We build panelboards for workshops and light industry, and need a three-pole bolt-on circuit breaker for their three-phase branch circuits. Electricians replace it whole with the panel dead; nobody repairs it.

1. Supply 150,000 breakers a year.
2. Carry 35 A at 240 V, 60 Hz, in 40 °C air, and interrupt a 10 kA fault.
3. Trip within an hour at 47 A. Trip without delay from a threshold between 300 and 600 A.
4. An overload in any pole must open all three, even if someone holds the breaker ON.
5. One push of no more than 50 N must switch all three poles. ON, OFF and tripped must look different.
6. Fill three 25.4 mm spaces, 76.2 mm in all, between other breakers. Overall height is at most 115 mm. Nothing may reach more than 20 mm in front of the dead-front's rear face, because of the door.
7. The dead-front opening is 57 mm high. The mounting pan lies 60.3 mm behind the dead-front's rear face. Its line-end clips need a seat 8 mm wide in the middle of each pole.
8. Supply straps are at 25.4 mm pitch, take No. 10 screws, and have their front faces 30.5 mm in front of the pan. Bare line tabs of different poles must be 19 mm apart through air.
9. Each pole takes one copper or aluminium wire, 14 to 8 AWG, tightened from the front to 2.8 N m.
10. Arc gas must not come out at the front.
11. The maker moulds and stamps switchgear. Its toolroom can take on two new moulds for the case, and the inside pieces are laid in by hand from one open side.

# The design

**What each pole has to survive**

Each pole has two jobs that pull apart. It must press its contacts together for years at 35 A, and let go within moments of a fault. The hard cases are a 10 kA fault, a slow overload at 47 A, and a trip while a hand holds the handle ON. Each pole has 25.4 mm of width for all this, including insulation from the next phase.

**Three thin poles, opened from the side**

One wide case with a front cover would also need only two moulds. But the pivots run across the poles, so their bearings would need slides in the mould or separate frames. I split the breaker into three poles, each a deep tray (the base) and a shallow cover, parted 5.2 mm left of the pole's middle. Every bearing then lies along the mould's draw, and the works lie flat in an open tray.

The walls beside the works are 3.3 mm thick, or 2.7 mm under the shallow side recesses. Two of them part neighbouring phases. A steel frame for the pivots would put more metal in the remaining width. It isn't needed: the 25 N main spring loads two 3.6 mm journals over about 1.3 mm of full bearing each, so 12.5 / (3.6 × 1.3) = 2.7 MPa. Phenolic carries that.

**A spring anchor that can fall away**

The contact arm rocks on two knuckles in a fork behind the handle. A tension spring pulls it into the fork. If the spring's other end were fixed to the case, a held handle would hold the contacts shut. So that end hooks onto a cradle, which a latch keeps still.

When latched, the spring stretches from 20 to 27.6 mm and pulls 5 + 2.6 × 7.6 = 25 N. Its line passes 4.5 mm from the knuckles and the contact sits 28.9 mm behind them, so the contact force is 25 × 4.5 / 28.9 = 3.9 N. Turning the handle carries the knuckles across the spring's line and the arm snaps over, leaving a gap of about 9 mm.

When the latch lets go, the cradle turns 20.7° and takes the anchor to the other side of the knuckles, 1.8 mm past them with the handle still at ON. A pin in the cradle also strikes the arm, in case the contacts stick. The handle stands at 14° when tripped and 38° when OFF; pushing on to 41° lifts the cradle back into its latch.

**Heat and fault current on one latch**

The cradle's tip presses on the latch with 25 × 8.4 / 30.8 = 6.8 N and bites 0.8 mm into a window in a pivoted armature. Cradle and armature must be case-hardened, because this edge sets the trip point; the model doesn't call for that yet.

A separate heater for the bimetal would add joints, so the bimetal carries the current itself through 6 × 1 mm. Its hooked end crosses a 0.6 mm gap, which takes up part of the bending at rated current, then pulls the armature down. The hook needs about 1.8 mm of travel in all. I estimate the trip at 85 K above room temperature.

The same strip is a single turn through a steel yoke, so no coil is needed. At 350 A the yoke's pull gives about 13 N mm on the armature, against 11 N mm from its spring. Latch friction of 0.1 adds some 17 N mm and moves the threshold to about 530 A. The grease on the latch therefore matters.

**Opening the other two poles**

A steel tie across the three handles gives one-push switching. It can't do the common trip, since a held tie holds everything. So each falling cradle also strikes a cam on a square bar through the inner walls. The other cams push their armatures down 0.64 mm at 9.8 mm from the pivot, which is 1.7 mm at the latch, 25.5 mm out. A steel bar would run metal through all three phases; this one is pultruded glass-fibre rod.

**Arc, gas and line tabs**

A slotted steel chute stands round three sides of the moving contact's path, 3 mm clear of the arm, to draw in and cool the arc. Gas passes through its slots into a channel 3.3 mm deep down the back and leaves at the load end.

The line tabs are only 12.7 mm apart. A moulded fin beside each tab, 3 mm thick at its rim and standing 7.5 mm above it, makes the shortest way round 7.7 + 3 + 11, about 21.5 mm with its edges rounded.

**The current path and the wire**

The line strap is 9.7 × 1.6 mm and runs at 2.3 A/mm². The load strap is 6.3 × 1.6 mm and runs at 3.5 A/mm². A 10 AWG flexible lead, 35 mm long, joins arm to bimetal.

Fixing the wire straight to the bimetal would let every tug on it shift the calibration. Instead the load strap is gripped between two pairs of ribs. A calibration screw bends only the part in front of them.

The lug is tilted 12° so a driver from the front reaches its screw below the raised face. With the strap inside, 4.5 mm of height remains for the wire; a stranded 8 AWG wire is about 3.7 mm across. At 2.8 N m the 1/4-28 screw clamps with about 2.8 / (0.2 × 0.00635) = 2.2 kN, or 63 MPa in the lug's side walls.

**How 450,000 poles a year are made**

- Base, cover and handle are compression-moulded phenolic, which does not melt near an arc. They have 0.6° of draft and lead-ins at the bearings. A removable pin forms the trip bar's hole, so the closed end halves come from the same two moulds. The handle needs one slide, for the gap in its fork, and the cover a small one, for the raised ring on its front.
- Straps, arm, cradle, armature, bimetal, yoke, chute and tie come from progressive dies, each in one thickness. The cradle's tab is bent before hardening.
- The cams are injection-moulded glass-filled PBT.
- The lug is sawn from aluminium extrusion and tinned. Its screw is cold headed.
- The fixed contacts are silver-nickel and the moving ones silver-tin oxide, both pressed and sintered.
- Spring pins, M3 calibration screws and nuts, and tubular rivets are bought.

**Putting it together**

Contacts are brazed to strap and arm. The yoke is welded to the bimetal, which is brazed to the load strap. Lug and screw follow, and the flexible lead is welded on in the open.

A fixture holds arm, bimetal with its load strap and lug, handle, cradle, armature and main spring in the tripped position, where the spring is weakest. The line strap goes into the base, then these works with the chute, then the adjuster, armature spring and cam. The cover closes the pole, which is calibrated and sealed on its own. Three poles are stacked over the trip bar and joined by four long rivets, and the tie is crimped on last.

**Check against the brief**

1. Volume: not shown. Even round the clock it takes a base and a cover every 70 s, so mould cavities and hand-laying time must be worked out; cycle times are to be tested.
2. 35 A at 40 °C and 10 kA: to be tested. The weak spots are the two pieces that the flexible lead joins. The arm's leg has 3.6 mm² at the hook-pin hole, so 9.9 A/mm² over a short length. The bimetal's side tab, which takes the lead, has 3.8 mm², so 9.2 A/mm². A full half-cycle at 10 kA passes 10,000² / 120 = 830,000 A²s, which would melt that tab. The real let-through must be worked out before release, and arm, tab and strip sized for it.
3. Trip at 47 A, and threshold of 300 to 600 A: to be tested. On the mean pull I expect 330 to 530 A, depending on latch friction. At 60 Hz the pull peaks at twice the mean, which could trip it below 300 A, so the armature's motion must be calculated and its spring matched.
4. Common trip with the handle held: to be tested. With all play taken up, I estimate that the far latch moves 1.2 mm against a bite of 0.8 mm. The 0.4 mm left must also cover moulding spread: a tolerance sum has to show that, or the cams' fingers must push further.
5. Handle force: estimated at 38 N, to be tested. The three positions differ, but tripped is only 14° from ON, about 5 mm at the tip; the buyer has yet to say whether that is plain enough.
6. Size: met in height, 101.7 mm, and in reach, with the tie 16.4 mm forward at mid-throw. Width is 76.2 mm with the rivets sunk, which leaves no tolerance, so the halves must be moulded slightly under size.
7. Panel: met. The raised face is 56.7 mm high, the back is at 60.3 mm, and the clip seat is 9.2 mm wide.
8. Line tabs: met, with 5.5 mm holes at 25.4 mm pitch, rear faces 30.5 mm from the pan, and about 21.5 mm through air.
9. Wire: the sizes fit; the torque is to be tested.
10. Gas: to be tested. Its open way out is at the load end, but some may pass the 0.35 mm gap round the handle's barrel, which would then need a baffle. It also leaves near the wires, so a moulded step shields the lug.
11. Making: met, with two case moulds and one open side. The sprung works do need a fixture.

design.py (build123d, millimetres) builds the pieces and their assembly, and ends with product, the parts list, where each made piece names the folder of its shop programs. Its other words: bodies: what moves as one, the first standing still; joins: how the copies of a body hold; joints: a tree, each at 0 in the pose drawn; after: joints that move first; flexible: thin and springy; stops: copies that meet at the end of a range; followers: pushed along until they touch; springs: their two ends; order: each copy with the way it comes from, and how far; show: about six seconds of the product at work; stands: false if it is held, hung or bolted down; mounted: what a wall, door or bench holds; set: formed after fitting; part_of: the larger machine; yearly: how many are made in a year; spec: the ratings, loads, sizes and flows of such a product; tools: tool points with their payload; harnesses: wires and cables with their ends, holds and runs, cut to length. Part 1 of 2:

FILE: design.py
"""Three-pole bolt-on thermal-magnetic circuit breaker, 35 A, 240 V, 10 kA."""
from math import acos, degrees, radians, tan

from build123d import *

# A pole's frame: X is the depth behind the shoulder, Y the height, Z runs across from the pole's middle.

PITCH = 25.4
POLES = (1, 2, 3)
DRAFT = 0.6
PLAY, SEAT_PLAY, LEAD_IN = 0.15, 0.2, 0.5

# Case
SIDE = PITCH / 2
SEAM = 5.2  # cover meets base this far left of the pole's middle
FLOOR = 9.4
BOTTOM, TOP, BACK = 9, 80, 60.3
BODY = [(0, BOTTOM), (BACK, BOTTOM, 1.2), (BACK, 21.5, 0.3), (59.2, 22, 0.3), (59.2, 63.2, 0.3), (BACK, 63.7, 0.3), (BACK, 74.8, 0.3),
        (58.8, 75.8, 0.3), (58.8, 81.4), (56, 81.4), (55, TOP), (0, TOP)]  # rear ledges take the clips of the mounting pan
FACE, FACE_SIDE, FACE_FROM, FACE_TO = -4.8, 10.2, 15.8, 72.5  # stands in the dead-front opening of a 1 inch panel
PAD_DEPTH, PAD_EDGE, PADS = 1.1, -0.3, [(31.4, 45.6), (62.8, 76)]  # sunk pads above and below the handle
RING_AT, RING_D, RING_BORE, RING_H = (38.8, 8), 3.4, 2.4, 0.2  # on the cover's lower pad
RELIEF_DEPTH, RELIEF_EDGE, RELIEF_FROM, RELIEF_TO = 0.25, 4.6, 72.8, 78  # shallow field on the upper shoulder
CLIP_SEAT, CLIP_SIDE = (52, 77.8), 4  # takes the line-end clip of the mounting pan
FIN_IN, FIN_OUT, FIN_FROM, FIN_TO, FIN_TOP, FIN_ROOT = 8, 11, 6, 49, 101.8, 2
PIP_AT, PIP_R, PIP_H = (31, 98.3), 1.7, 1.3
FIN_PANEL = (FIN_FROM + 3, TOP + 1.5, FIN_TO - 2, FIN_TOP - 2.5)
EAR_IN, EAR_OUT = 9, 11.3
EAR = [(5.7, 11), (5.7, 0, 1.5), (49.5, 0, 3), (51.2, 11)]
EAR_GAP = (5, -1, 52, BOTTOM + 0.4)  # the wire comes in between the ears
NOTCH_SIDE, NOTCH_R, LEDGE_IN, STEP_IN = 7.2, 0.8, 3.9, SEAM
STEP = [(24, 9.4), (24, 4.2), (32, 4.2, 3), (42, 10.5), (33, 10.5)]  # shields the lug from the vent
SIDE_RECESS_DEPTH = 0.6
SIDE_RECESSES = [[(43, 23, 3), (19.5, 15.5), (36, 10.6, 2), (47.5, 12, 3)],
                 [(54, 60.5), (38, 60), (28, 64.5), (40, 70.5), (45, 66), (54, 66)],
                 [(21, 67), (31, 68), (31, 73.3), (21, 73.3)],
                 [(6, 46.3), (6, 31.5, 2), (19, 30.3, 2), (19.6, 46.3)],
                 [(11.5, 76.6), (53, 76.6), (53, 78.2), (11.5, 78.2)],
                 [(2, 19), (14, 19), (14, 22.6), (2, 22.6)]]
RIVETS = [(6, 74.6), (6.2, 41.5), (40.5, 16.3), (52.7, 66.2)]
RIVET_D, RIVET_WALL, RIVET_HEAD, RIVET_SINK_D, RIVET_SINK = 3, 0.5, 5.5, 8.2, 2
SPIGOT_D, SPIGOT_H, SPIGOT_PLAY = 6, 6, 0.25  # locate the cover and keep 8 of creepage to the rivets
FRONT_WALL = -1  # its inner face
CHAMBER = [(11, 77), (26, 77), (26, 74.2), (37.4, 74.2, 3), (37.4, 62.9),  # room for the mechanism: round the cradle
           (41.4, 62.9, 0), (41.4, 64.2, 0), (48.2, 64.2, 0), (48.2, 63.2, 0), (52, 60.8),  # round the fixed contact
           (56.5, 60.8), (56.5, 19, 4), (50, 12.5), (50, 8), (45.8, 8), (45.8, 14), (53.2, 21.4),  # vent along the back
           (53.2, 41), (50.5, 43.3), (37.5, 43.3, 0.8), (45.4, 38.2), (51.4, 37.4),  # rib that stops the arm and the cradle
           (51.4, 23.4), (36, 24.9), (30, 25.7), (19, 25.9), (17.2, 27.6), (9.4, 27.8), (7.2, 25.2),  # rib that the load strap is bent against
           (FRONT_WALL, 25.2), (FRONT_WALL, 35.8), (10.6, 36.4), (10.6, 45.4), (8, 47.4), (6.5, 61.5), (8, 66), (11, 69)]  # behind the face
DEEP = [(11.5, 76.5), (25.5, 76.5), (25.5, 73.7), (36.9, 73.7, 3), (36.9, 62.9), (42, 62.9), (42, 43.8), (35.9, 43.8, 1.3), (45.2, 37.7), (50.9, 36.9),
        (50.9, 24), (30, 26.2), (19.3, 26.4), (17.4, 28.2), (11.5, 28.3),  # room for the braid
        (11.5, 49.5), (20, 49.5), (21, 54), (26.3, 58.3), (26.3, 70.3), (11.5, 70.3)]  # the wall left standing keeps the arm and the kicker pin in
CORINGS = [[(43.5, 67.5), (47.5, 67.5), (49.5, 71.5), (56.5, 72), (56.5, 75.8), (50, 75.8), (50, 77.5), (43.5, 77.5)],
           [(2, 64.5), (5.5, 64.5), (6, 69.8), (2, 69.8)], [(45.2, 22), (51.2, 21.8), (45.2, 15.8)], [(51.6, 11.3), (58, 11.3), (58, 17.7)]]  # even out the walls
LAPS = [([(FRONT_WALL, 44.4), (-2.3, 44.4), (-2.3, 17.6), (0, 17.6), (0, 19), (FRONT_WALL, 19)], 7),  # lips of the cover, and their height: behind the face
        ([(56.5, 22), (57.8, 22), (57.8, 60), (56.5, 60)], 3)]  # along the vent
LAP_PLAY = 0.12

# Handle: drawn with its lever along -X
HANDLE_AT, ON_TILT, THROW = (4, 54), 19, 41
OFF, TRIPPED = 38, 14  # the rest of the throw, past OFF, resets the latch
HANDLE_SIDE, BARREL_R, HEEL_R, JOURNAL_D, JOURNAL_END = 5, 8, 5.5, 3.6, 7.5
LEVER_L, LEVER_T, TAPER_FROM = 19.6, 7, 11
HEAD_L, HEAD_SIDE, HEAD_T, DOVETAIL = 4.6, 5.6, 6.6, 5
LOCK_HOLE_AT, LOCK_HOLE_D = 12.5, 2.5
FOOT_R, FOOT_ANGLE, FORK_IN, KNUCKLE_D = 12.5, 15, 3.2, 3.8  # a fork astride the spring, with greased sockets for the arm's knuckles
FORK = [(3, -4, 0), (FOOT_R - 0.5, -3.7), (FOOT_R - 0.5, -1, 0), (FOOT_R + 1, 1, 0),  # lips of the socket
        (FOOT_R + 5.1, 2.2), (FOOT_R + 6, 4.5, 0.3), (FOOT_R + 2, 5.4, 7), (FOOT_R - 1.5, 4.5, 3), (3, 3.6, 0)]  # finger that lifts the cradle's tab
PIVOT = Vector(HANDLE_AT) + Vector(FOOT_R, 0).rotate(Axis.Z, FOOT_ANGLE - ON_TILT)

# Handle tie
TIE_L, TIE_T, TIE_R, TIE_DEPTH = 2 * (PITCH + HEAD_SIDE), 0.6, 0.4, 3.8
TIE_WINDOW_H, TIE_WINDOW_R, TIE_WINDOWS = 4.3, 0.8, [(-23.6, 11.6), (0, 13.4), (23.6, 11.6)]  # middle, length
DENTS, DENT_R, DENT_H = (-17.8, 6.7, 17.8), 2, 0.8

# Line strap: bolt-on tab for a No. 10 screw at 1 inch pitch
STRAP_T, STRAP_R = 1.6, 1.6
TAB_X, TAB_TOP, TAB_W, TAB_L, NECK_W = 29, 94.3, 12.7, 11, 9.7
TAB_HOLE_D, TAB_HOLE_AT, TAB_NOTCH_AT, TAB_NOTCH_W = 5.5, 4.8, 6.2, 1.8
CONTACT_AT, CONTACT_D, CONTACT_H, CROWN = (45.4, 62), 5, 1.5, 0.2
CONTACT_LEG = CONTACT_AT[1] + CONTACT_H + STRAP_T / 2
LINE_PATH = [(TAB_X, TAB_TOP), (TAB_X, 77), (40.2, 77), (40.2, CONTACT_LEG), (48.3, CONTACT_LEG)]

# Contact arm: a channel whose two legs rock on knuckles in the handle's fork
ARM_T, ARM_R, ARM_SIDE, ARM_FROM, ARM_TO = 1.2, 1, 4.8, 42.4, 48.2
ARM_TOP = CONTACT_AT[1] - CONTACT_H
ARM_BEND = ARM_TOP - ARM_T - ARM_R
ARM_LEG = [(ARM_FROM, ARM_BEND, 0), (29, ARM_BEND, 2), (26, 60.4, 1), (23.5, 60.4, 1),  # shoulder that the kicker strikes
           (23, 54.4, 0.8), (PIVOT.X, PIVOT.Y + 0.7, 0), (PIVOT.X, PIVOT.Y - 0.7, 0), (23, 51.9, 3), (ARM_TO + 2, 54.2, 0.8), (ARM_TO, ARM_BEND, 0)]
HOOK_PIN_AT, PIN_D, PIN_L, PIN_WALL = (40, 56), 2, 10, 0.4
ARM_SWING, SHUT_SWING = -76, -45  # against the fork: at reset, and as far as the contacts can stay shut

# Cradle
CRADLE_AT, CRADLE_T, POST_D, POST_END, POST_BOSS_D = (32.7, 65), 1.5, 4, 3.5, 7
CRADLE_EYE_D, CRADLE_SWING = POST_D + 0.15, [-3.3, 20.7]  # from reset to tripped
LATCH_X, BITE = 33.5, 0.8
ARMATURE_AT, ARMATURE_T = (8, 34), 1.2
ARMATURE_FACE = ARMATURE_AT[1] + ARMATURE_T / 2
KICKER_AT = (22.2, 63.4)
RESET_AT, RESET_W, RESET_END, RESET_R = (15.1, 67.4), 3.4, 4.8, 1  # the handle lifts a bent tab by this edge
RESET_ROOT, RESET_TOP = RESET_AT[0] + RESET_R, RESET_AT[1] + RESET_W
CRADLE = [(12.1, 63.5, 1.5), (RESET_ROOT + 1.5, 65.3), (RESET_ROOT + 1.5, RESET_AT[1]), (RESET_ROOT, RESET_AT[1], 0), (RESET_ROOT, RESET_TOP, 0),  # root of the tab
          (20, RESET_TOP, 3), (36.9, 69.2, 4), (36.9, 60.8, 4), (16.7, 60.8, 1),
          (16.7, 56.5, 2), (14.8, 53, 1), (27.8, 45.3, 4), (LATCH_X, 37.5, 4), (LATCH_X, ARMATURE_FACE - BITE, 0.2), (31, ARMATURE_FACE - BITE, 0.5),  # latch tip
          (25, 43.9, 2), (16, 46.4, 4), (11.4, 50.2, 3),  # heel that strikes the trip cam
          (11.7, 56.2), (13.85, 57.8, 0.5), (11.9, 59.3)]  # notch for the spring's hook
GUIDE = [(26, ARMATURE_FACE - 0.04), (29, ARMATURE_FACE - 0.04), (29, 45), (26, 45), (26, 39.5), (22.2, 39.3), (22.2, 37.4), (26, 37.4)]  # ribs beside its leg; they also stop armature and cam

# Main spring, from seat to seat inside its hooks. The seat on the cradle lies in front of the arm's pivot, so the arm snaps over centre both ways
SPRING_FROM, SPRING_TO = Vector(13.5, 57.8), Vector(HOOK_PIN_AT) + Vector(PIN_D / 2, 0)
SPRING_D, SPRING_WIRE, SPRING_COILS, SPRING_FREE, SPRING_TENSION = 5.6, 0.8, 14, 20, 5  # with this initial tension it pulls with 25 N when on

# Trip unit
ARMATURE_FROM, ARMATURE_TO, ARMATURE_SIDE, SHANK_SIDE, TAIL_SIDE = FRONT_WALL + 0.3, 48.3, 5, 3, 1.8
ARMATURE_SWING, TRUNNION_SEAT = 4, (ARMATURE_AT[0], ARMATURE_AT[1] + 0.1)  # the trunnions lie in the bottom of their seats
TRUNNION_W, TRUNNION_END, TRUNNION_SEAT_D, WINDOW_L, WINDOW_W, WINDOW_R = 2, 7.2, 2.5, 5.4, 3.4, 0.3
RETURN_X, RETURN_D, RETURN_WIRE, RETURN_COILS, RETURN_FREE, RETURN_L = 0.45, 2.5, 0.3, 10, 9, 7
BIMETAL_Y, BIMETAL_T, BIMETAL_R, BIMETAL_W, BIMETAL_FROM, BIMETAL_TO = 28.6, 1, 1, 6, FRONT_WALL + 0.6, 50
HOOK_FROM, HOOK_GAP = 46, 0.6
HOOK_Y = ARMATURE_FACE + HOOK_GAP + BIMETAL_T / 2
BIMETAL_PATH = [(BIMETAL_FROM, BIMETAL_Y + BIMETAL_T / 2), (BIMETAL_TO, BIMETAL_Y + BIMETAL_T / 2), (BIMETAL_TO, HOOK_Y), (HOOK_FROM, HOOK_Y)]
PADDLE_FROM, PADDLE_TO, PADDLE_END = 44, 47.8, 8.6  # takes the braid
BIMETAL_BENDS_AT, BIMETAL_CURL = (20, BIMETAL_Y), -4.8
YOKE_T, YOKE_R, YOKE_FROM, YOKE_TO = 1.5, 0.8, 20, 43.6
WELD_X, WELD_D, WELD_H = (YOKE_FROM + YOKE_TO) / 2, 3.2, 0.3  # the yoke stands off on a dimple, so the bimetal bends freely
YOKE_Y = BIMETAL_Y - WELD_H - YOKE_T
CHUTE_T, CHUTE_R, CHUTE_SIDE, CHUTE_FROM, CHUTE_TO, CHUTE_LOW, CHUTE_HIGH = 0.8, 0.8, 8.6, 44, 53.8, 45.6, 59.2  # 3 of air to the arm, 5 to the line side
CHUTE_SLOTS, CHUTE_SLOT_PITCH, CHUTE_SLOT_W, CHUTE_SLOT_L = 3, 4, 1.6, 9
SET_SCREW_X, SET_SCREW_D, SET_SCREW_L, NUT_Y, NUT_AF, NUT_H = 3.1, 3, 6, 21, 5.5, 2.4
NUT_SEAT, SCREW_WAY = 3.3, (SET_SCREW_X - 1.7, 12, SET_SCREW_X + 1.7, 26)
NUT_KEEPER = (SET_SCREW_X - 2.4, NUT_Y + 0.4, SET_SCREW_X + 2.4, NUT_Y + NUT_H)
SPRING_KEEPER = (FRONT_WALL - 0.5, ARMATURE_FACE + 2, RETURN_X + 1, ARMATURE_FACE + RETURN_L - 0.5)
BRAID_AT, BRAID_R, BRAID_L = (30, 55.5), 1.9, 35
SEAL_L, SEAL_W, SEAL_R, SEAL_T, SEAL_AT, SEAL_SHIFT = 6, 9.4, 1, 0.15, -7.9, 1.6

# Common trip: the cam is drawn about its axis
CAM_AT, CAM_HUB_D, CAM_END, CAM_SIDE, CAM_TURN = (17, 39.3), 7.6, 7.7, 2, -24
FINGER_L, FINGER_Y = 3.2, ARMATURE_FACE + 0.05 - CAM_AT[1]
PEG_AT, PEG_D, PEG_END = Vector(-5.3, 4.2), 2, 4.8  # on the tail: rests on the case and takes the cam spring
CAM = [(-3, 0), (-5.9, 3.8), (-4.9, 4.8), (-1.2, 2.9),  # tail
       (1, 3), (6, 5.3, 0.8), (6, 3, 0.8), (3.3, 0.6),  # nose under the cradle's heel
       (FINGER_L, -2), (FINGER_L, FINGER_Y), (1.8, FINGER_Y), (1, -3)]  # finger on the armature
BAR_W, BAR_R, BAR_PLAY, BAR_L = 4, 0.4, 0.1, 2 * (PITCH + CAM_END)
COIL_R, COIL_WIRE, COIL_PITCH, COIL_TURNS, COIL_PRELOAD = 4.4, 0.5, 0.6, 3, 35  # cam spring: 4.5 Nmm at rest
COIL_Z, PEG_LEG, WALL_LEG, COIL_TO = 2.4, 5.8, 6.5, 154  # the wall leg lies across a corner of the case
COIL_FROM = Vector(1, 0).get_angle(PEG_AT) + degrees(acos((COIL_R + (COIL_WIRE + PEG_D) / 2) / PEG_AT.length))
COIL_SWEEP = 360 * COIL_TURNS + COIL_TO - COIL_FROM

# Load lug for 14 to 8 AWG: drawn along its screw, from the top of the head
LUG_PLACE = Location((11.5, 13.1), 12)
LUG_FROM, LUG_TO, LUG_L, LUG_W = 7, 23.8, 10, 10.1
WIRE_FROM, WIRE_TO, WIRE_W = 13.5, 19.6, 6.6
SCREW_D, SCREW_PITCH, SCREW_L, SCREW_HEAD_D, SCREW_HEAD_H = 6.35, 0.907, 14.2, 7.2, 2.2  # 1/4-28 UNF, thread
SCREW_BACK, ROOF = 2.5, 3  # backed out, its head meets a step in the notch's roof
NOTCH = [(-14, -3), (-14, ROOF), (-SCREW_BACK, ROOF, 0), (-SCREW_BACK, 4.2, 0), (6.5, 4.2, 1), (6.5, -6.8)]  # the driver's way to the screw
SLOT_W, SLOT_DEPTH, SLOT_TURN, SOCKET_W, SOCKET_DEPTH = 1.2, 1.3, -55, 2.9, 2.6  # takes a No. 2 square bit
LOAD_W, LOAD_Y, LOAD_KNEE, LOAD_RUN = 6.3, BIMETAL_Y - STRAP_T / 2, 6.5, 23.5
LOAD_END = (LUG_PLACE * Pos(WIRE_TO - STRAP_T / 2, -LUG_L / 2)).position
LOAD_PATH = [(BIMETAL_FROM, LOAD_Y), (LOAD_KNEE, LOAD_Y), (LOAD_KNEE + LOAD_Y - LOAD_RUN, LOAD_RUN),
             (LOAD_END.X - (LOAD_RUN - LOAD_END.Y) * tan(radians(LUG_PLACE.orientation.Z)), LOAD_RUN), (LOAD_END.X, LOAD_END.Y)]
GRIPS, GRIP_D, GRIP_BITE = (13, 22), 1.4, 0.04  # the strap is pressed between two pairs of ribs, so the wire can't move the bimetal
STRAP_KEEPER = (GRIPS[0] + 1.5, LOAD_RUN - 0.7, GRIPS[1] - 1.5, LOAD_RUN + 0.7)


def outline(points, r=0.6):
    """A polygon with round corners; a third number is that corner's own radius."""
    with BuildSketch(mode=Mode.PRIVATE) as sketch:
        with BuildLine():
            FilletPolyline(*[p[:2] for p in points], radius=[p[2] if len(p) > 2 else r for p in points], close=True)
        make_face()
    return sketch.face()


def corners(x0, y0, x1, y1):
    return [(x0, y0), (x1, y0), (x1, y1), (x0, y1)]


def disc(at, d):
    return Face(Wire.make_circle(d / 2)).moved(Pos(*at))


def band(path, t, r):
    """The edge of a strip of thickness t that is bent along path with inner radius r."""
    with BuildSketch(mode=Mode.PRIVATE) as sketch:
        with BuildLine():
            FilletPolyline(*path, radius=r + t / 2)
        trace(line_width=t)
    return sketch.face()


def drafted(face, start, end, edge=0, draft=DRAFT):
    """A prism from Z = start to end that narrows by the draft; edge rounds its far rim."""
    solid = Solid.extrude(face, (0, 0, abs(end - start)))
    if draft:
        solid = solid.draft(solid.faces().sort_by(Axis.Z)[1:-1], Plane.XY, draft)
    if edge:
        solid = solid.fillet(edge, solid.faces().sort_by(Axis.Z)[-1].edges())
    return (solid if end > start else solid.mirror(Plane.XY)).moved(Pos(Z=start))


def bearing(at, d, mouth, floor):
    """A blind hole with a lead-in at its mouth."""
    lead = Solid.make_cone(d / 2 + LEAD_IN, d / 2 - LEAD_IN, 2 * LEAD_IN, Plane((*at, mouth)))
    return drafted(disc(at, d), mouth, floor) + lead


def case_outside(seam):
    """A half of the case before it is hollowed, from its seam outward."""
    with BuildPart() as half:
        add(drafted(outline(BODY), seam, SIDE))
        add(drafted(outline(corners(FACE, FACE_FROM, 2, FACE_TO), 0.8), seam, FACE_SIDE, 0.4))
        add(drafted(outline(EAR), seam, EAR_OUT, 0.4))
        if seam > 0:
            add(drafted(outline(corners(FIN_FROM, TOP - 3, FIN_TO, FIN_TOP), 1.2), seam, FIN_OUT, 0.4))
            add(drafted(outline(corners(*FIN_PANEL)), FIN_OUT, FIN_OUT - SIDE_RECESS_DEPTH), mode=Mode.SUBTRACT)
        for low, high in PADS:
            pad = outline(corners(FACE - 3, low, FACE + PAD_DEPTH, high), 1.5)
            add(drafted(pad, SIDE, PAD_EDGE), mode=Mode.SUBTRACT)
        if seam > 0:
            with BuildSketch(Plane.YZ.offset(FACE + PAD_DEPTH)), Locations(RING_AT):
                Circle(RING_D / 2)
                Circle(RING_BORE / 2, mode=Mode.SUBTRACT)
            extrude(amount=RING_H, both=True)
        add(drafted(outline(corners(-2, RELIEF_FROM, RELIEF_DEPTH, RELIEF_TO), 0), SIDE, max(seam, RELIEF_EDGE)), mode=Mode.SUBTRACT)
        for recess in SIDE_RECESSES:
            add(drafted(outline(recess), SIDE, SIDE - SIDE_RECESS_DEPTH), mode=Mode.SUBTRACT)
        for at in RIVETS:
            add(drafted(disc(at, RIVET_SINK_D), SIDE, SIDE - RIVET_SINK), mode=Mode.SUBTRACT)
    return half.part


def case_half(seam, end):
    """Base and cover share their pockets and bosses; at an end of the stack the trip bar's hole stays shut."""
    lever = [Location(HANDLE_AT, angle) * Pos(-reach, way * (LEVER_T / 2 + 0.1))
             for angle, way, reaches in ((-ON_TILT, 1, (2, 16)), (THROW - ON_TILT, -1, (16, 2))) for reach in reaches]
    lug = corners(LUG_FROM - PLAY, -LUG_L / 2 - PLAY, LUG_TO + PLAY, LUG_L / 2 + PLAY)
    ledge = [(5, -7, 1.5), (LUG_TO - 0.2, -7), (LUG_TO - 0.2, lug[0][1]), (*lug[0], 0), (lug[0][0], 3.5), (5, 3.5)]
    nut_side = NUT_AF / 2 + PLAY
    nut = corners(SET_SCREW_X - nut_side, NUT_Y, SET_SCREW_X + nut_side, NUT_Y + NUT_H + 2 * PLAY)
    spring = corners(FRONT_WALL, ARMATURE_FACE, RETURN_X + RETURN_D / 2 + PLAY, ARMATURE_FACE + RETURN_L + 0.05)
    chute = corners(CHUTE_FROM - SEAT_PLAY, CHUTE_LOW - SEAT_PLAY, CHUTE_TO + SEAT_PLAY, CHUTE_HIGH + SEAT_PLAY)
    slot = STRAP_T + 2 * SEAT_PLAY, STRAP_R - SEAT_PLAY
    pockets = [  # outline at the seam, and floor
        (outline(CHAMBER), SEAM), (outline(DEEP), FLOOR), *[(outline(coring), FLOOR) for coring in CORINGS],
        (disc(HANDLE_AT, 2 * BARREL_R + 0.7), SEAM), (outline([tuple(p.position)[:2] for p in lever], 0), SEAM),  # the window's ends stop the handle
        (outline(spring, 0.3), RETURN_D / 2 + PLAY), (outline(nut, 0), NUT_SEAT), (outline(corners(*SCREW_WAY), 0), SET_SCREW_D / 2 + 0.2),
        (outline(corners(*CLIP_SEAT, BACK + 1, TOP + 3)), CLIP_SIDE), (outline(corners(*EAR_GAP), 0), EAR_IN),
        (LUG_PLACE * outline(corners(4, -9, LUG_TO + PLAY, 4), 0), SEAM),
        (LUG_PLACE * outline(corners(WIRE_FROM, 0, WIRE_TO, 7), 0), LOAD_W / 2 + PLAY)]  # room for the wire's end
    seats = [  # outline at the floor, which keeps its play whatever the draft, and floor
        (outline(chute, 0), CHUTE_SIDE + SEAT_PLAY), (LUG_PLACE * outline(lug, 0), SEAM),
        (band([*LINE_PATH[:-1], (LINE_PATH[-1][0] + SEAT_PLAY, CONTACT_LEG)], *slot), NECK_W / 2 + PLAY), (band(LOAD_PATH, *slot), LOAD_W / 2 + PLAY)]
    bosses = [  # outline, foot and top
        (disc(CRADLE_AT, POST_BOSS_D), FLOOR, CRADLE_T / 2 + PLAY), (disc(CAM_AT, CAM_HUB_D + 5), FLOOR, SEAM),
        (LUG_PLACE * outline(ledge, 0.3), EAR_IN, LEDGE_IN), (outline(STEP), EAR_IN, STEP_IN)]
    with BuildPart() as half:
        add(case_outside(seam))
        add(drafted(LUG_PLACE * outline(NOTCH, 1), seam, NOTCH_SIDE, NOTCH_R), mode=Mode.SUBTRACT)
        for face, floor in pockets:
            if floor > seam:
                add(drafted(face, seam, floor), mode=Mode.SUBTRACT)
        for face, floor in seats:
            if floor > seam:
                add(drafted(face, floor, seam, draft=-DRAFT), mode=Mode.SUBTRACT)
        for face, foot, top in bosses:
            add(drafted(face, foot, top))
        add(drafted(outline(GUIDE), FLOOR, CRADLE_T / 2 + PLAY, 0.4))
        for at, d, depth in ((HANDLE_AT, JOURNAL_D + 0.24, JOURNAL_END), (TRUNNION_SEAT, TRUNNION_SEAT_D, TRUNNION_END), (CAM_AT, CAM_HUB_D + 0.25, CAM_END)):
            add(bearing(at, d, SEAM, depth + SEAT_PLAY), mode=Mode.SUBTRACT)
        if not end:
            add(drafted(disc(CAM_AT, 1.6 * BAR_W), SEAM, SIDE), mode=Mode.SUBTRACT)
        if seam < 0:  # base: cradle post, ribs that grip the load strap, and sockets for the cover's spigots and lips
            add(drafted(disc(CRADLE_AT, POST_D), CRADLE_T, -POST_END, LEAD_IN))
            for x in GRIPS:
                for side in (1, -1):
                    add(drafted(disc((x, LOAD_RUN + side * ((STRAP_T + GRIP_D) / 2 - GRIP_BITE)), GRIP_D), LOAD_W / 2 + PLAY, 1 - SEAM, LEAD_IN, draft=0))
            for at in RIVETS:
                add(drafted(disc(at, SPIGOT_D + SPIGOT_PLAY), seam, seam + SPIGOT_H + 0.2), mode=Mode.SUBTRACT)
            for lap, height in LAPS:
                add(drafted(Face(outline(lap, 0.3).outer_wire().offset_2d(LAP_PLAY)), seam, seam + height + 0.2), mode=Mode.SUBTRACT)
        else:  # cover: fin with its root and pip, socket for the post, spigots, lips and keepers
            add(drafted(outline(corners(FIN_FROM - 1, TOP - 0.2, FIN_TO + 1, FIN_TOP + 5), 0), seam, FIN_IN), mode=Mode.SUBTRACT)
            with BuildSketch(Plane.YZ.offset(FIN_FROM + 0.3)):
                add(outline([(TOP - 0.4, FIN_IN - FIN_ROOT), (TOP + FIN_ROOT - 0.2, FIN_IN - FIN_ROOT), (TOP + FIN_ROOT - 0.2, FIN_IN), (TOP - 0.4, FIN_IN)], 0))
                add(disc((TOP + FIN_ROOT - 0.2, FIN_IN - FIN_ROOT), 2 * FIN_ROOT), mode=Mode.SUBTRACT)
            extrude(amount=FIN_TO - FIN_FROM - 0.6)
            with Locations((*PIP_AT, FIN_IN - PIP_H + PIP_R)):
                Sphere(PIP_R, arc_size2=-10)
            add(bearing(CRADLE_AT, POST_D + SPIGOT_PLAY, CRADLE_T / 2 + PLAY, POST_END + 2 * PLAY), mode=Mode.SUBTRACT)
            for at in RIVETS:
                add(drafted(disc(at, SPIGOT_D), seam, seam - SPIGOT_H, LEAD_IN))
            for lap, height in LAPS:
                add(drafted(outline(lap, 0.3), seam, seam - height))
            for keeper, top in ((SPRING_KEEPER, RETURN_D / 2 + PLAY), (NUT_KEEPER, NUT_SEAT), (STRAP_KEEPER, LOAD_W / 2 + PLAY)):
                add(drafted(outline(corners(*keeper), 0.3), seam, top))
        for at in RIVETS:
            add(drafted(disc(at, RIVET_D + 3 * PLAY), SEAM - SPIGOT_H, SIDE), mode=Mode.SUBTRACT)
    return half.part


def make_base():
    return case_half(-SEAM, end=False)


def make_end_base():
    return case_half(-SEAM, end=True)


def make_cover():
    return case_half(SEAM, end=False).mirror(Plane.XY)


def make_end_cover():
    return case_half(SEAM, end=True).mirror(Plane.XY)


def fork_outline():
    with BuildSketch(mode=Mode.PRIVATE) as fork:
        add(outline(FORK))
        add(disc((FOOT_R, 0), KNUCKLE_D + 0.15), mode=Mode.SUBTRACT)
    return Rot(Z=FOOT_ANGLE) * fork.face()


def make_handle():
    neck = LEVER_L - HEAD_L
    neck_side = HEAD_T / 2 - HEAD_L * tan(radians(DOVETAIL))
    with BuildSketch() as profile:
        Circle(BARREL_R)
        split(bisect_by=Plane.YZ, keep=Keep.BOTTOM)
        Circle(HEEL_R)
        add(outline([(0, -LEVER_T / 2), (0, LEVER_T / 2), (-TAPER_FROM, LEVER_T / 2), (-neck, neck_side), (-LEVER_L, HEAD_T / 2, 0.6),
                     (-LEVER_L, -HEAD_T / 2, 0.6), (-neck, -neck_side), (-TAPER_FROM, -LEVER_T / 2)], 0))
    with BuildPart() as handle:
        add(drafted(profile.face(), 0, HANDLE_SIDE))
        head = [(-neck - 0.3, neck_side - 0.3), (-LEVER_L + 0.2, HEAD_T / 2 - 0.2), (-LEVER_L + 0.2, 0.2 - HEAD_T / 2), (-neck - 0.3, 0.3 - neck_side)]
        add(drafted(outline(head), HANDLE_SIDE, HEAD_SIDE))
        add(drafted(disc((0, 0), JOURNAL_D), HANDLE_SIDE, JOURNAL_END, LEAD_IN))
        add(drafted(fork_outline(), FORK_IN, HANDLE_SIDE))
        add(drafted(disc((-LOCK_HOLE_AT, 0), LOCK_HOLE_D), HANDLE_SIDE, 0), mode=Mode.SUBTRACT)
        mirror(about=Plane.XY)
    return handle.part


def tie_blank():
    """The channel before it is staked: its web's inner face is at X = 0, and it runs along Z."""
    side = HEAD_T / 2 + TIE_T / 2 + TIE_T / 2 * tan(radians(DOVETAIL))
    lip = side - (TIE_DEPTH + TIE_T / 2) * tan(radians(DOVETAIL))
    with BuildPart() as tie:
        extrude(band([(TIE_DEPTH, -lip), (-TIE_T / 2, -side), (-TIE_T / 2, side), (TIE_DEPTH, lip)], TIE_T, TIE_R), TIE_L / 2, both=True)
        with BuildSketch(Plane.YZ):
            for middle, length in TIE_WINDOWS:
                with Locations((0, middle)):
                    RectangleRounded(TIE_WINDOW_H, length, TIE_WINDOW_R)
        extrude(amount=-TIE_T, mode=Mode.SUBTRACT)
    return tie.part


def make_handle_tie():
    ball = (DENT_R ** 2 + DENT_H ** 2) / (2 * DENT_H)
    with BuildPart() as dent:  # half a dimple at a window's end, staked in beside the handle
        with Locations((DENT_H - ball, 0)):
            Sphere(ball, rotation=(0, 90, 0))
        split(bisect_by=Plane.YZ)
        split(bisect_by=Plane.XY)
    with BuildPart() as tie:
        add(tie_blank())
        for at in DENTS:
            turn = Rot(X=180 if at > PITCH / 2 else 0)
            add(Pos(Z=at) * turn * dent.part)
            add(Pos(-TIE_T, 0, at) * turn * dent.part, mode=Mode.SUBTRACT)
    return tie.part


def symmetric(edge):
    """One edge along X, and its mirror image on the way back."""
    return edge + [(x, -y, *r) for x, y, *r in reversed(edge)]


def tab_outline():
    wing, neck = TAB_W / 2, NECK_W / 2
    near, far = TAB_NOTCH_AT - TAB_NOTCH_W / 2, TAB_NOTCH_AT + TAB_NOTCH_W / 2
    return outline(symmetric([(0, wing), (near, wing), (near, neck), (far, neck), (far, wing), (TAB_L, wing), (TAB_L, neck), (TAB_L + 1, neck, 0)]), 0.4)


def make_line_strap():
    tab = Plane((TAB_X, TAB_TOP, 0), x_dir=(0, -1, 0), z_dir=(1, 0, 0))
    with BuildPart() as strap:
        extrude(band(LINE_PATH, STRAP_T, STRAP_R), NECK_W / 2, both=True)
        with BuildSketch(tab):
            add(tab_outline())
        extrude(amount=STRAP_T / 2, both=True)
        with Locations(tab * Pos(TAB_HOLE_AT, 0)):
            Cylinder(TAB_HOLE_D / 2, STRAP_T, mode=Mode.SUBTRACT)
    return strap.part


def make_fixed_contact():
    with BuildPart() as contact:
        Cylinder(CONTACT_D / 2, CONTACT_H, align=(Align.CENTER, Align.CENTER, Align.MIN))
        chamfer(contact.edges().sort_by(Axis.Z)[-1], CROWN)
    return contact.part


def make_moving_contact():
    with BuildPart() as contact:
        with BuildSketch(Plane.XZ):
            with BuildLine():
                Polyline((0, CONTACT_H), (0, 0), (CONTACT_D / 2, 0), (CONTACT_D / 2, CONTACT_H - CROWN))
                TangentArc((0, CONTACT_H), (CONTACT_D / 2, CONTACT_H - CROWN), tangent=(1, 0))
            make_face()
        revolve()
    return contact.part


def arm_leg():
    with BuildSketch() as leg:
        add(outline(ARM_LEG))
        with Locations(PIVOT):
            Circle(KNUCKLE_D / 2)
        with Locations(HOOK_PIN_AT):
            Circle(PIN_D / 2, mode=Mode.SUBTRACT)
    return leg.face()


def channel(width, height, t, r, length):
    """A U along X from 0: its web's outer face is at Y = 0, and its legs rise to height."""
    side = (width - t) / 2
    section = band([(-side, height), (-side, t / 2), (side, t / 2), (side, height)], t, r)
    return Solid.extrude(Plane.ZY.location * section, (length, 0, 0))


def make_contact_arm():
    with BuildPart() as arm:
        add(Pos(ARM_FROM, ARM_TOP) * Rot(X=180) * channel(2 * ARM_SIDE, ARM_T + ARM_R + 0.5, ARM_T, ARM_R, ARM_TO - ARM_FROM))
        for z in (-ARM_SIDE, ARM_SIDE - ARM_T):
            extrude(Pos(Z=z) * arm_leg(), ARM_T, dir=(0, 0, 1))
    return arm.part


def make_cradle():
    with BuildPart() as cradle:
        with BuildSketch():
            add(outline(CRADLE, 0.8))
            with Locations(CRADLE_AT):
                Circle(CRADLE_EYE_D / 2, mode=Mode.SUBTRACT)
            with Locations(KICKER_AT):
                Circle(PIN_D / 2, mode=Mode.SUBTRACT)
        extrude(amount=CRADLE_T / 2, both=True)
        middle = RESET_AT[0] - CRADLE_T / 2
        tab = band([(RESET_ROOT + 1, 0), (middle, 0), (middle, RESET_END)], CRADLE_T, RESET_R)
        extrude(Plane.XZ.offset(-RESET_AT[1]) * tab, RESET_W, dir=(0, 1, 0))
    return cradle.part


def make_spring_pin():
    with BuildPart() as pin:
        Cylinder(PIN_D / 2, PIN_L)
        chamfer(pin.edges().filter_by(GeomType.CIRCLE), 0.2)
        Hole(PIN_D / 2 - PIN_WALL)
        with Locations((0, PIN_D / 2)):
            Box(0.24, PIN_D, PIN_L, mode=Mode.SUBTRACT)
    return pin.part


def spring_tube(d, wire, length):
    with BuildPart() as spring:
        with BuildSketch():
            Circle(d / 2)
            Circle(d / 2 - wire, mode=Mode.SUBTRACT)
        extrude(amount=length)
    return spring.part


def make_main_spring():
    return spring_tube(SPRING_D, SPRING_WIRE, (SPRING_TO - SPRING_FROM).length)


def make_armature_spring():
    return spring_tube(RETURN_D, RETURN_WIRE, RETURN_L)


def armature_outline():
    x, trunnion = ARMATURE_AT[0], TRUNNION_W / 2
    return outline(symmetric([
        (ARMATURE_FROM, TAIL_SIDE), (x - 5, TAIL_SIDE), (x - 2.5, ARMATURE_SIDE), (x - trunnion, ARMATURE_SIDE, 0.2), (x - trunnion, TRUNNION_END),
        (x + trunnion, TRUNNION_END), (x + trunnion, ARMATURE_SIDE, 0.2), (x + 3, ARMATURE_SIDE), (x + 5, SHANK_SIDE),
        (YOKE_FROM - 2, SHANK_SIDE), (YOKE_FROM, ARMATURE_SIDE), (YOKE_TO, ARMATURE_SIDE), (YOKE_TO + 2, TAIL_SIDE), (ARMATURE_TO, TAIL_SIDE)]))


def make_armature():
    with BuildPart() as armature:
        with BuildSketch(Plane.XZ.offset(-ARMATURE_FACE)):
            add(armature_outline())
            with Locations((LATCH_X - WINDOW_L / 2, 0)):
                RectangleRounded(WINDOW_L, WINDOW_W, WINDOW_R, mode=Mode.SUBTRACT)
        extrude(amount=ARMATURE_T)
    return armature.part


def paddle_outline():
    return outline([(PADDLE_FROM, 0, 0), (PADDLE_TO, 0, 0), (PADDLE_TO, PADDLE_END), (PADDLE_FROM, PADDLE_END)], 0.5)


def make_bimetal():
    with BuildPart() as bimetal:
        extrude(band(BIMETAL_PATH, BIMETAL_T, BIMETAL_R), BIMETAL_W / 2, both=True)
        with BuildSketch(Plane.XZ.offset(-BIMETAL_Y - BIMETAL_T)):
            add(paddle_outline())
        extrude(amount=BIMETAL_T)
    return bimetal.part


def yoke_leg():
    """Its pole face slopes, to meet the armature all along at the end of the swing."""
    poles = [(x, ARMATURE_FACE - ARMATURE_T - (x - ARMATURE_AT[0]) * tan(radians(ARMATURE_SWING))) for x in (YOKE_FROM, YOKE_TO)]
    root = YOKE_Y + YOKE_T + YOKE_R
    return outline([(YOKE_FROM, root, 0), *poles, (YOKE_TO, root, 0)], 0.4)


def make_magnet_yoke():
    dimple = {"bottom_radius": WELD_D / 2 + WELD_H, "top_radius": WELD_D / 2, "height": WELD_H, "align": (Align.CENTER, Align.CENTER, Align.MIN)}
    with BuildPart() as yoke:
        add(Pos(YOKE_FROM, YOKE_Y) * channel(2 * ARMATURE_SIDE, YOKE_T + YOKE_R + 0.5, YOKE_T, YOKE_R, YOKE_TO - YOKE_FROM))
        for z in (-ARMATURE_SIDE, ARMATURE_SIDE - YOKE_T):
            extrude(Pos(Z=z) * yoke_leg(), YOKE_T, dir=(0, 0, 1))
        for y, mode in ((YOKE_Y + YOKE_T, Mode.ADD), (YOKE_Y, Mode.SUBTRACT)):
            with Locations(along((WELD_X, y), (0, 1))):
                Cone(**dimple, mode=mode)
    return yoke.part


def make_load_strap():
    with BuildPart() as strap:
        extrude(band(LOAD_PATH, STRAP_T, STRAP_R), LOAD_W / 2, both=True)
    return strap.part


def make_arc_chute():
    height = CHUTE_HIGH - CHUTE_LOW
    with BuildPart() as chute:
        add(Pos(CHUTE_TO, CHUTE_LOW) * Rot(Z=90) * channel(2 * CHUTE_SIDE, CHUTE_TO - CHUTE_FROM, CHUTE_T, CHUTE_R, height))
        with BuildSketch(Plane.YZ.offset(CHUTE_TO)):
            with Locations((CHUTE_LOW + height / 2, 0)), GridLocations(CHUTE_SLOT_PITCH, 0, CHUTE_SLOTS, 1):
                SlotOverall(CHUTE_SLOT_L, CHUTE_SLOT_W, rotation=90)
        extrude(amount=-CHUTE_T, mode=Mode.SUBTRACT)
    return chute.part


def make_trip_cam():
    with BuildPart() as cam:
        add(drafted(outline(CAM), 0, CAM_SIDE))
        add(drafted(disc((0, 0), CAM_HUB_D + 0.1), 0, CAM_END, 0.3))
        add(drafted(disc(PEG_AT, PEG_D), 0, PEG_END))
        side = (BAR_W + BAR_PLAY) / 2 + CAM_END * tan(radians(DRAFT))
        add(drafted(outline(corners(-side, -side, side, side), BAR_R), CAM_END, 0), mode=Mode.SUBTRACT)
        mirror(about=Plane.XY)
    return cam.part


def cam_spring_path():
    """From the tip of the leg on the cam's peg, round the hub, to the tip of the leg on the case."""
    with BuildLine(mode=Mode.PRIVATE) as path:
        coil = Helix(COIL_PITCH, COIL_PITCH * COIL_SWEEP / 360, COIL_R)
        Line(coil @ 0 - coil % 0 * PEG_LEG, coil @ 0)
        Line(coil @ 1, coil @ 1 + coil % 1 * WALL_LEG)
    return path.wire()


def make_cam_spring():
    path = cam_spring_path()
    with BuildPart() as spring:
        with BuildSketch(Plane(path @ 0, z_dir=path % 0)):
            Circle(COIL_WIRE / 2)
        sweep(path=path)
    return spring.part


def make_trip_bar():
    with BuildPart() as bar:
        with BuildSketch():
            RectangleRounded(BAR_W, BAR_W, BAR_R)
        extrude(amount=BAR_L / 2, both=True)
    return bar.part


def lug_section():
    return outline(corners(LUG_FROM, -LUG_W / 2, LUG_TO, LUG_W / 2), 0.8), outline(corners(WIRE_FROM, -WIRE_W / 2, WIRE_TO, WIRE_W / 2), 0.25)


def make_lug():
    rim, window = lug_section()
    with BuildPart() as lug:
        with BuildSketch(Plane.XZ):
            add(rim)
            add(window, mode=Mode.SUBTRACT)
        extrude(amount=LUG_L / 2, both=True)
        with BuildSketch(Plane.YZ.offset(LUG_FROM)):
            Circle(SCREW_D / 2)
        extrude(amount=WIRE_FROM - LUG_FROM, mode=Mode.SUBTRACT)
    return lug.part


def screw_profile(d=SCREW_D):
    head, rim, tip = SCREW_HEAD_D / 2, 0.6, 0.3
    return [(0, -SCREW_L), (d / 2 - tip, -SCREW_L), (d / 2, tip - SCREW_L), (d / 2, -SCREW_HEAD_H), (head, -SCREW_HEAD_H), (head, -rim), (head - rim, 0), (0, 0)]


def make_lug_screw():
    with BuildPart() as screw:
        with BuildSketch(Plane.XZ):
            Polygon(*screw_profile(), align=None)
        revolve()
        Box(SCREW_HEAD_D, SLOT_W, 2 * SLOT_DEPTH, mode=Mode.SUBTRACT)
        Box(SOCKET_W, SOCKET_W, 2 * SOCKET_DEPTH, mode=Mode.SUBTRACT)
    return screw.part


def make_seal():
    with BuildPart() as seal:
        with BuildSketch():
            RectangleRounded(SEAL_L, SEAL_W, SEAL_R)
        extrude(amount=SEAL_T)
    return seal.part


def make_calibration_screw():
    with BuildPart() as screw:
        Cylinder(SET_SCREW_D / 2, SET_SCREW_L, align=(Align.CENTER, Align.CENTER, Align.MAX))
        with BuildSketch():
            RegularPolygon(0.75, 6, major_radius=False)
        extrude(amount=-2, mode=Mode.SUBTRACT)
    return screw.part


def make_calibration_nut():
    with BuildPart() as nut:
        with BuildSketch():
            RegularPolygon(NUT_AF / 2, 6, major_radius=False)
            Circle(SET_SCREW_D / 2, mode=Mode.SUBTRACT)
        extrude(amount=NUT_H)
    return nut.part


def make_rivet():
    grip = len(POLES) * PITCH - 2 * RIVET_SINK
    with BuildPart() as rivet:
        Cylinder(RIVET_D / 2, grip)
        with Locations((0, 0, (grip + RIVET_WALL) / 2), (0, 0, -(grip + RIVET_WALL) / 2)):
            Cylinder(RIVET_HEAD / 2, RIVET_WALL)
        Hole(RIVET_D / 2 - RIVET_WALL)
    return rivet.part


def pole(n):
    return Plane.YZ.offset((n - 2) * PITCH).location


def each(piece, place=Location()):
    return [pole(n) * place * piece for n in POLES]


def along(at, way):
    """Stands a round piece at a place of the pole's side, with its axis in that plane."""
    return Plane(Vector(at), x_dir=(0, 0, 1), z_dir=Vector(way)).location

HANDLE_PLACE = Location(HANDLE_AT, -ON_TILT)
COIL_PLACE = Location((*CAM_AT, COIL_Z), COIL_FROM)

if __name__ == "__main__":
    base, cover, rivet, pin = make_base(), make_cover(), make_rivet(), make_spring_pin()
    assembly = Compound(children=[
        *[pole(n) * base for n in (1, 2)],  # Base
        pole(3) * make_end_base(),  # End base-1
        pole(1) * make_end_cover(),  # End cover-1
        *[pole(n) * cover for n in (2, 3)],  # Cover
        *each(make_handle(), HANDLE_PLACE),  # Handle
        pole(2) * HANDLE_PLACE * Pos(-LEVER_L, 0) * make_handle_tie(),  # Handle tie-1
        *each(make_line_strap()),  # Line strap
        *each(make_fixed_contact(), along((CONTACT_AT[0], CONTACT_AT[1] + CONTACT_H), (0, -1))),  # Fixed contact
        *each(make_moving_contact(), along((CONTACT_AT[0], ARM_TOP), (0, 1))),  # Moving contact
        *each(make_contact_arm()),  # Contact arm
        *each(pin, Pos(*HOOK_PIN_AT)),  # Hook pin
        *each(make_cradle()),  # Cradle
        *each(pin, Pos(*KICKER_AT)),  # Kicker pin
        *each(make_main_spring(), along(SPRING_FROM, SPRING_TO - SPRING_FROM)),  # Main spring
        *each(make_armature()),  # Armature
        *each(make_armature_spring(), along((RETURN_X, ARMATURE_FACE), (0, 1))),  # Armature spring
        *each(make_bimetal()),  # Bimetal
        *each(make_magnet_yoke()),  # Magnet yoke
        *each(make_load_strap()),  # Load strap
        *each(make_arc_chute()),  # Arc chute
        *each(make_trip_cam(), Pos(*CAM_AT)),  # Trip cam
        *each(make_cam_spring(), COIL_PLACE),  # Cam spring
        pole(2) * Pos(*CAM_AT) * make_trip_bar(),  # Trip bar-1
        *each(make_lug(), LUG_PLACE),  # Lug
        *each(make_lug_screw(), LUG_PLACE * along((0, 0), (-1, 0)) * Rot(Z=SLOT_TURN)),  # Lug screw
        *each(make_calibration_screw(), along((SET_SCREW_X, LOAD_Y - STRAP_T / 2 - SET_SCREW_L), (0, -1))),  # Calibration screw
        *each(make_calibration_nut(), along((SET_SCREW_X, NUT_Y + 0.1), (0, 1))),  # Calibration nut
        *each(make_seal(), LUG_PLACE * Pos(SEAL_AT, ROOF - 0.06, -SEAL_SHIFT) * Rot(X=90)),  # Seal
        *[pole(2) * Pos(*at) * rivet for at in RIVETS],  # Rivet
    ])

ACROSS = [1, 0, 0]
PHENOLIC = {"material": "bakelite", "finish": "#1b1b1c plastic"}


def point(n, at, z=0):
    return list((pole(n) * Pos(*tuple(at)[:2], z)).position)


def hinge(name, on, n, at, limits, **more):
    return {"name": name, "type": "hinge", "on": on, "moves": name, "at": point(n, at), "axis": ACROSS, "range": limits, **more}


def made(name, material, finish, **more):
    return {name: {"folder": name.lower().replace(" ", "_"), "material": material, "finish": finish, **more}}


BASES, COVERS = {1: "Base-1", 2: "Base-2", 3: "End base-1"}, {1: "End cover-1", 2: "Cover-1", 3: "Cover-2"}
SCREW_AXIS = [0, *tuple(Vector(1, 0).rotate(Axis.Z, LUG_PLACE.orientation.Z))[:2]]
SCREW_OPEN, SCREW_SHUT = [360 * travel / SCREW_PITCH for travel in (-SCREW_BACK, WIRE_TO - STRAP_T - SCREW_L)]
LEFT = [-1, 0, 0]
COIL_TIPS = [(COIL_PLACE * Pos(cam_spring_path() @ end)).position for end in (0, 1)]


def pole_steps(n):
    return [
        {"group": f"line {n}", "steps": [{"put": [f"Line strap-{n}"]}, {"put": [f"Fixed contact-{n}"], "from": [0, 0, -1], "travel": 10}]},
        {"group": f"trip unit {n}", "steps": [
            {"put": [f"Bimetal-{n}"]}, {"put": [f"Magnet yoke-{n}"], "from": [0, 0, -1], "travel": 12}, {"put": [f"Load strap-{n}"], "from": [0, 0, -1], "travel": 20},
            {"put": [f"Lug-{n}"], "from": [0, SCREW_AXIS[2], -SCREW_AXIS[1]], "travel": 15},
            {"put": [f"Lug screw-{n}"], "from": [-v for v in SCREW_AXIS], "travel": 15}]},
        {"group": f"adjuster {n}", "steps": [{"put": [f"Calibration nut-{n}"]}, {"put": [f"Calibration screw-{n}"], "from": [0, 0, -1], "travel": 12}]},
        {"group": f"pinned cradle {n}", "steps": [{"put": [f"Cradle-{n}"]}, {"put": [f"Kicker pin-{n}"], "from": LEFT, "travel": 12}]},
        {"group": f"works {n}", "steps": [  # a fixture holds these, tripped and with the spring at its weakest, until the cover is on
            {"put": [f"Contact arm-{n}"]}, {"put": [f"Moving contact-{n}"], "from": [0, 0, 1], "travel": 10}, {"put": [f"Hook pin-{n}"], "from": LEFT, "travel": 12},
            {"put": [f"@trip unit {n}"], "from": LEFT, "travel": 15}, {"put": [f"Handle-{n}"], "from": LEFT, "travel": 15},
            {"put": [f"@pinned cradle {n}"], "from": [0, 0, 1], "travel": 40},
            {"put": [f"Main spring-{n}"], "path": [[0, 1, -3], [0, 0, -5]]}, {"put": [f"Armature-{n}"], "path": [[0, 0, -1], [-15, 0, 0]]}]},
        {"group": f"cam {n}", "steps": [{"put": [f"Trip cam-{n}"]}, {"put": [f"Cam spring-{n}"], "from": ACROSS, "travel": 8}]},
        {"group": f"pole {n}", "steps": [
            {"put": [BASES[n]]},
            *[{"put": put, "from": LEFT, "travel": 25} for put in (
                [f"@line {n}"], [f"@works {n}", f"Arc chute-{n}"], [f"@adjuster {n}"], [f"Armature spring-{n}"], [f"@cam {n}"], [COVERS[n]])],
            {"put": [f"Seal-{n}"], "from": [0, 0, -1], "travel": 15}]}]


product = {
    "name": "Three-pole bolt-on circuit breaker",
    "yearly": 150000,
    "pieces": {
        **made("Base", **PHENOLIC), **made("End base", **PHENOLIC), **made("Cover", **PHENOLIC), **made("End cover", **PHENOLIC), **made("Handle", **PHENOLIC),
        **made("Handle tie", "steel DC01", "#29221c paint", set=True),
        **made("Line strap", "copper ETP", "tin"), **made("Load strap", "copper ETP", "tin"), **made("Contact arm", "copper ETP", "copper"),
        **made("Fixed contact", "silver contact AgNi", "silver"), **made("Moving contact", "silver contact AgSnO2", "silver"),
        **made("Cradle", "steel DC01", "blackened steel"), **made("Armature", "steel DC01", "blackened steel"),  # phosphated, and greased at the latch
        **made("Bimetal", "bimetal strip steel", "nickel"),  # grade TB1517, with a conducting middle layer
        **made("Magnet yoke", "steel DC01", "nickel"), **made("Arc chute", "steel DC01", "nickel"),
        **made("Main spring", "spring steel", "steel"), **made("Armature spring", "spring steel", "steel"), **made("Cam spring", "spring steel", "steel", flexible=True),
        **made("Trip cam", "PBT-GF30 V0", "#d8d2c0 plastic"), **made("Trip bar", "pultruded GRP", "#b9b58a plastic"),
        **made("Lug", "aluminium 6061-T6", "tin", threads=[{"male": False, "d": SCREW_D, "pitch": SCREW_PITCH, "from": [LUG_FROM, 0, 0], "to": [WIRE_FROM, 0, 0]}]),
        **made("Lug screw", "cold-heading steel C10C", "brass",  # yellow passivated zinc
               threads=[{"male": True, "d": SCREW_D, "pitch": SCREW_PITCH, "from": [0, 0, -SCREW_L], "to": [0, 0, -SCREW_HEAD_H - SCREW_PITCH]}]),
        **made("Seal", "polyester film", "#1b1b1c plastic"),
        **{name: {"bought": "slotted spring pin ISO 8752 2 x 10, heavy duty, 2.82 kN", "material": "spring steel", "finish": "oiled spring steel", "grams": 0.15, "flexible": True}
           for name in ("Hook pin", "Kicker pin")},
        "Calibration screw": {"bought": "ISO4026 M3x6"}, "Calibration nut": {"bought": "ISO4032 M3"},
        "Rivet": {"bought": "tubular rivet 3 x 0.5 x 74, head 5.5", "material": "steel", "finish": "blackened steel", "grams": 2.4, "set": True}},
    "bodies": {
        "case": ["Base-2"], "handle": [*[f"Handle-{n}" for n in POLES], "Handle tie-1"], "trip bar": [*[f"Trip cam-{n}" for n in POLES], "Trip bar-1"],
        **{name: copies for n in POLES for name, copies in {
            f"arm {n}": [f"Contact arm-{n}", f"Moving contact-{n}", f"Hook pin-{n}"], f"cradle {n}": [f"Cradle-{n}", f"Kicker pin-{n}"],
            f"kick {n}": [f"Main spring-{n}"], f"armature {n}": [f"Armature-{n}"], f"bimetal {n}": [f"Bimetal-{n}", f"Magnet yoke-{n}"], f"lug screw {n}": [f"Lug screw-{n}"]}.items()}},
    "joins": [*[join for n in POLES for join in (
        [f"Fixed contact-{n}", f"Line strap-{n}", "solder"], [f"Moving contact-{n}", f"Contact arm-{n}", "solder"],  # silver brazed by local heat
        [f"Bimetal-{n}", f"Load strap-{n}", "solder"],  # silver brazed by local heat
        [f"Magnet yoke-{n}", f"Bimetal-{n}", "weld"],  # spot welded
        [f"Kicker pin-{n}", f"Cradle-{n}", "press"], [f"Hook pin-{n}", f"Contact arm-{n}", "press"],
        [f"Seal-{n}", BASES[n], "glue"],
        [f"Calibration screw-{n}", f"Calibration nut-{n}", "glue"],  # locking lacquer, put on only after the closed pole is calibrated
        ["Handle tie-1", f"Handle-{n}", "crimp"])],  # its flanges are closed on the dovetails; the dents bar it from sliding off
        *[[f"Rivet-{k + 1}", end, "stake"] for k in range(len(RIVETS)) for end in (COVERS[1], BASES[3])]],  # only the tail, at the end base, is flared
    "joints": [
        hinge("handle", "case", 2, HANDLE_AT, [0, THROW]),
        hinge("trip bar", "case", 2, CAM_AT, [CAM_TURN, 0]),
        *[joint for n in POLES for joint in (
            hinge(f"bimetal {n}", "case", n, BIMETAL_BENDS_AT, [BIMETAL_CURL, 0], flexes=f"Bimetal-{n}", holds_by="load"),  # the current's heat curls its whole length
            hinge(f"armature {n}", "case", n, ARMATURE_AT, [-ARMATURE_SWING, 0]),
            hinge(f"cradle {n}", "case", n, CRADLE_AT, CRADLE_SWING),
            hinge(f"kick {n}", "handle", n, PIVOT, [ARM_SWING, 0]), hinge(f"arm {n}", f"kick {n}", n, PIVOT, [SHUT_SWING, 0]),
            {"name": f"lug screw {n}", "type": "screw", "on": "case", "moves": f"lug screw {n}", "at": point(n, LUG_PLACE.position), "axis": SCREW_AXIS,
             "pitch": SCREW_PITCH, "range": [SCREW_OPEN, SCREW_SHUT]})]],
    "followers": [*[follower for n in POLES for follower in (
        {"joint": f"armature {n}", "between": [f"Armature-{n}", f"Bimetal-{n}", f"Trip cam-{n}", f"Cradle-{n}", BASES[n]], "toward": 1},
        {"joint": f"cradle {n}", "between": [f"Cradle-{n}", f"Armature-{n}", f"Handle-{n}", BASES[n], *[f"Trip cam-{n}"] * (n != 2)], "toward": 1},
        {"joint": f"kick {n}", "between": [f"Contact arm-{n}", f"Kicker pin-{n}"], "toward": 1},
        {"joint": f"arm {n}", "between": [f"Moving contact-{n}", f"Fixed contact-{n}"], "toward": 1})],
        {"joint": "trip bar", "between": ["Trip cam-2", "Cradle-2", BASES[2]], "toward": 1}],
    "springs": [spring for n in POLES for spring in (
        {"copy": f"Main spring-{n}", "from": [f"cradle {n}", point(n, SPRING_FROM)], "to": [f"arm {n}", point(n, SPRING_TO)]},
        {"copy": f"Armature spring-{n}", "from": [f"armature {n}", point(n, (RETURN_X, ARMATURE_FACE))], "to": ["case", point(n, (RETURN_X, ARMATURE_FACE + RETURN_L))]},
        {"copy": f"Cam spring-{n}", "from": ["trip bar", point(n, COIL_TIPS[0], COIL_TIPS[0].Z)], "to": ["case", point(n, COIL_TIPS[1], COIL_TIPS[1].Z)]})],
    "order": [*[step for n in POLES for step in pole_steps(n)],
              {"put": ["@pole 3"]}, {"put": ["Trip bar-1"], "from": LEFT, "travel": 70},
              {"put": ["@pole 2"], "from": LEFT, "travel": 60}, {"put": ["@pole 1"], "from": LEFT, "travel": 30},
              {"put": [f"Rivet-{k + 1}" for k in range(len(RIVETS))], "from": LEFT, "travel": 80}, {"put": ["Handle tie-1"], "from": LEFT, "travel": 70}],
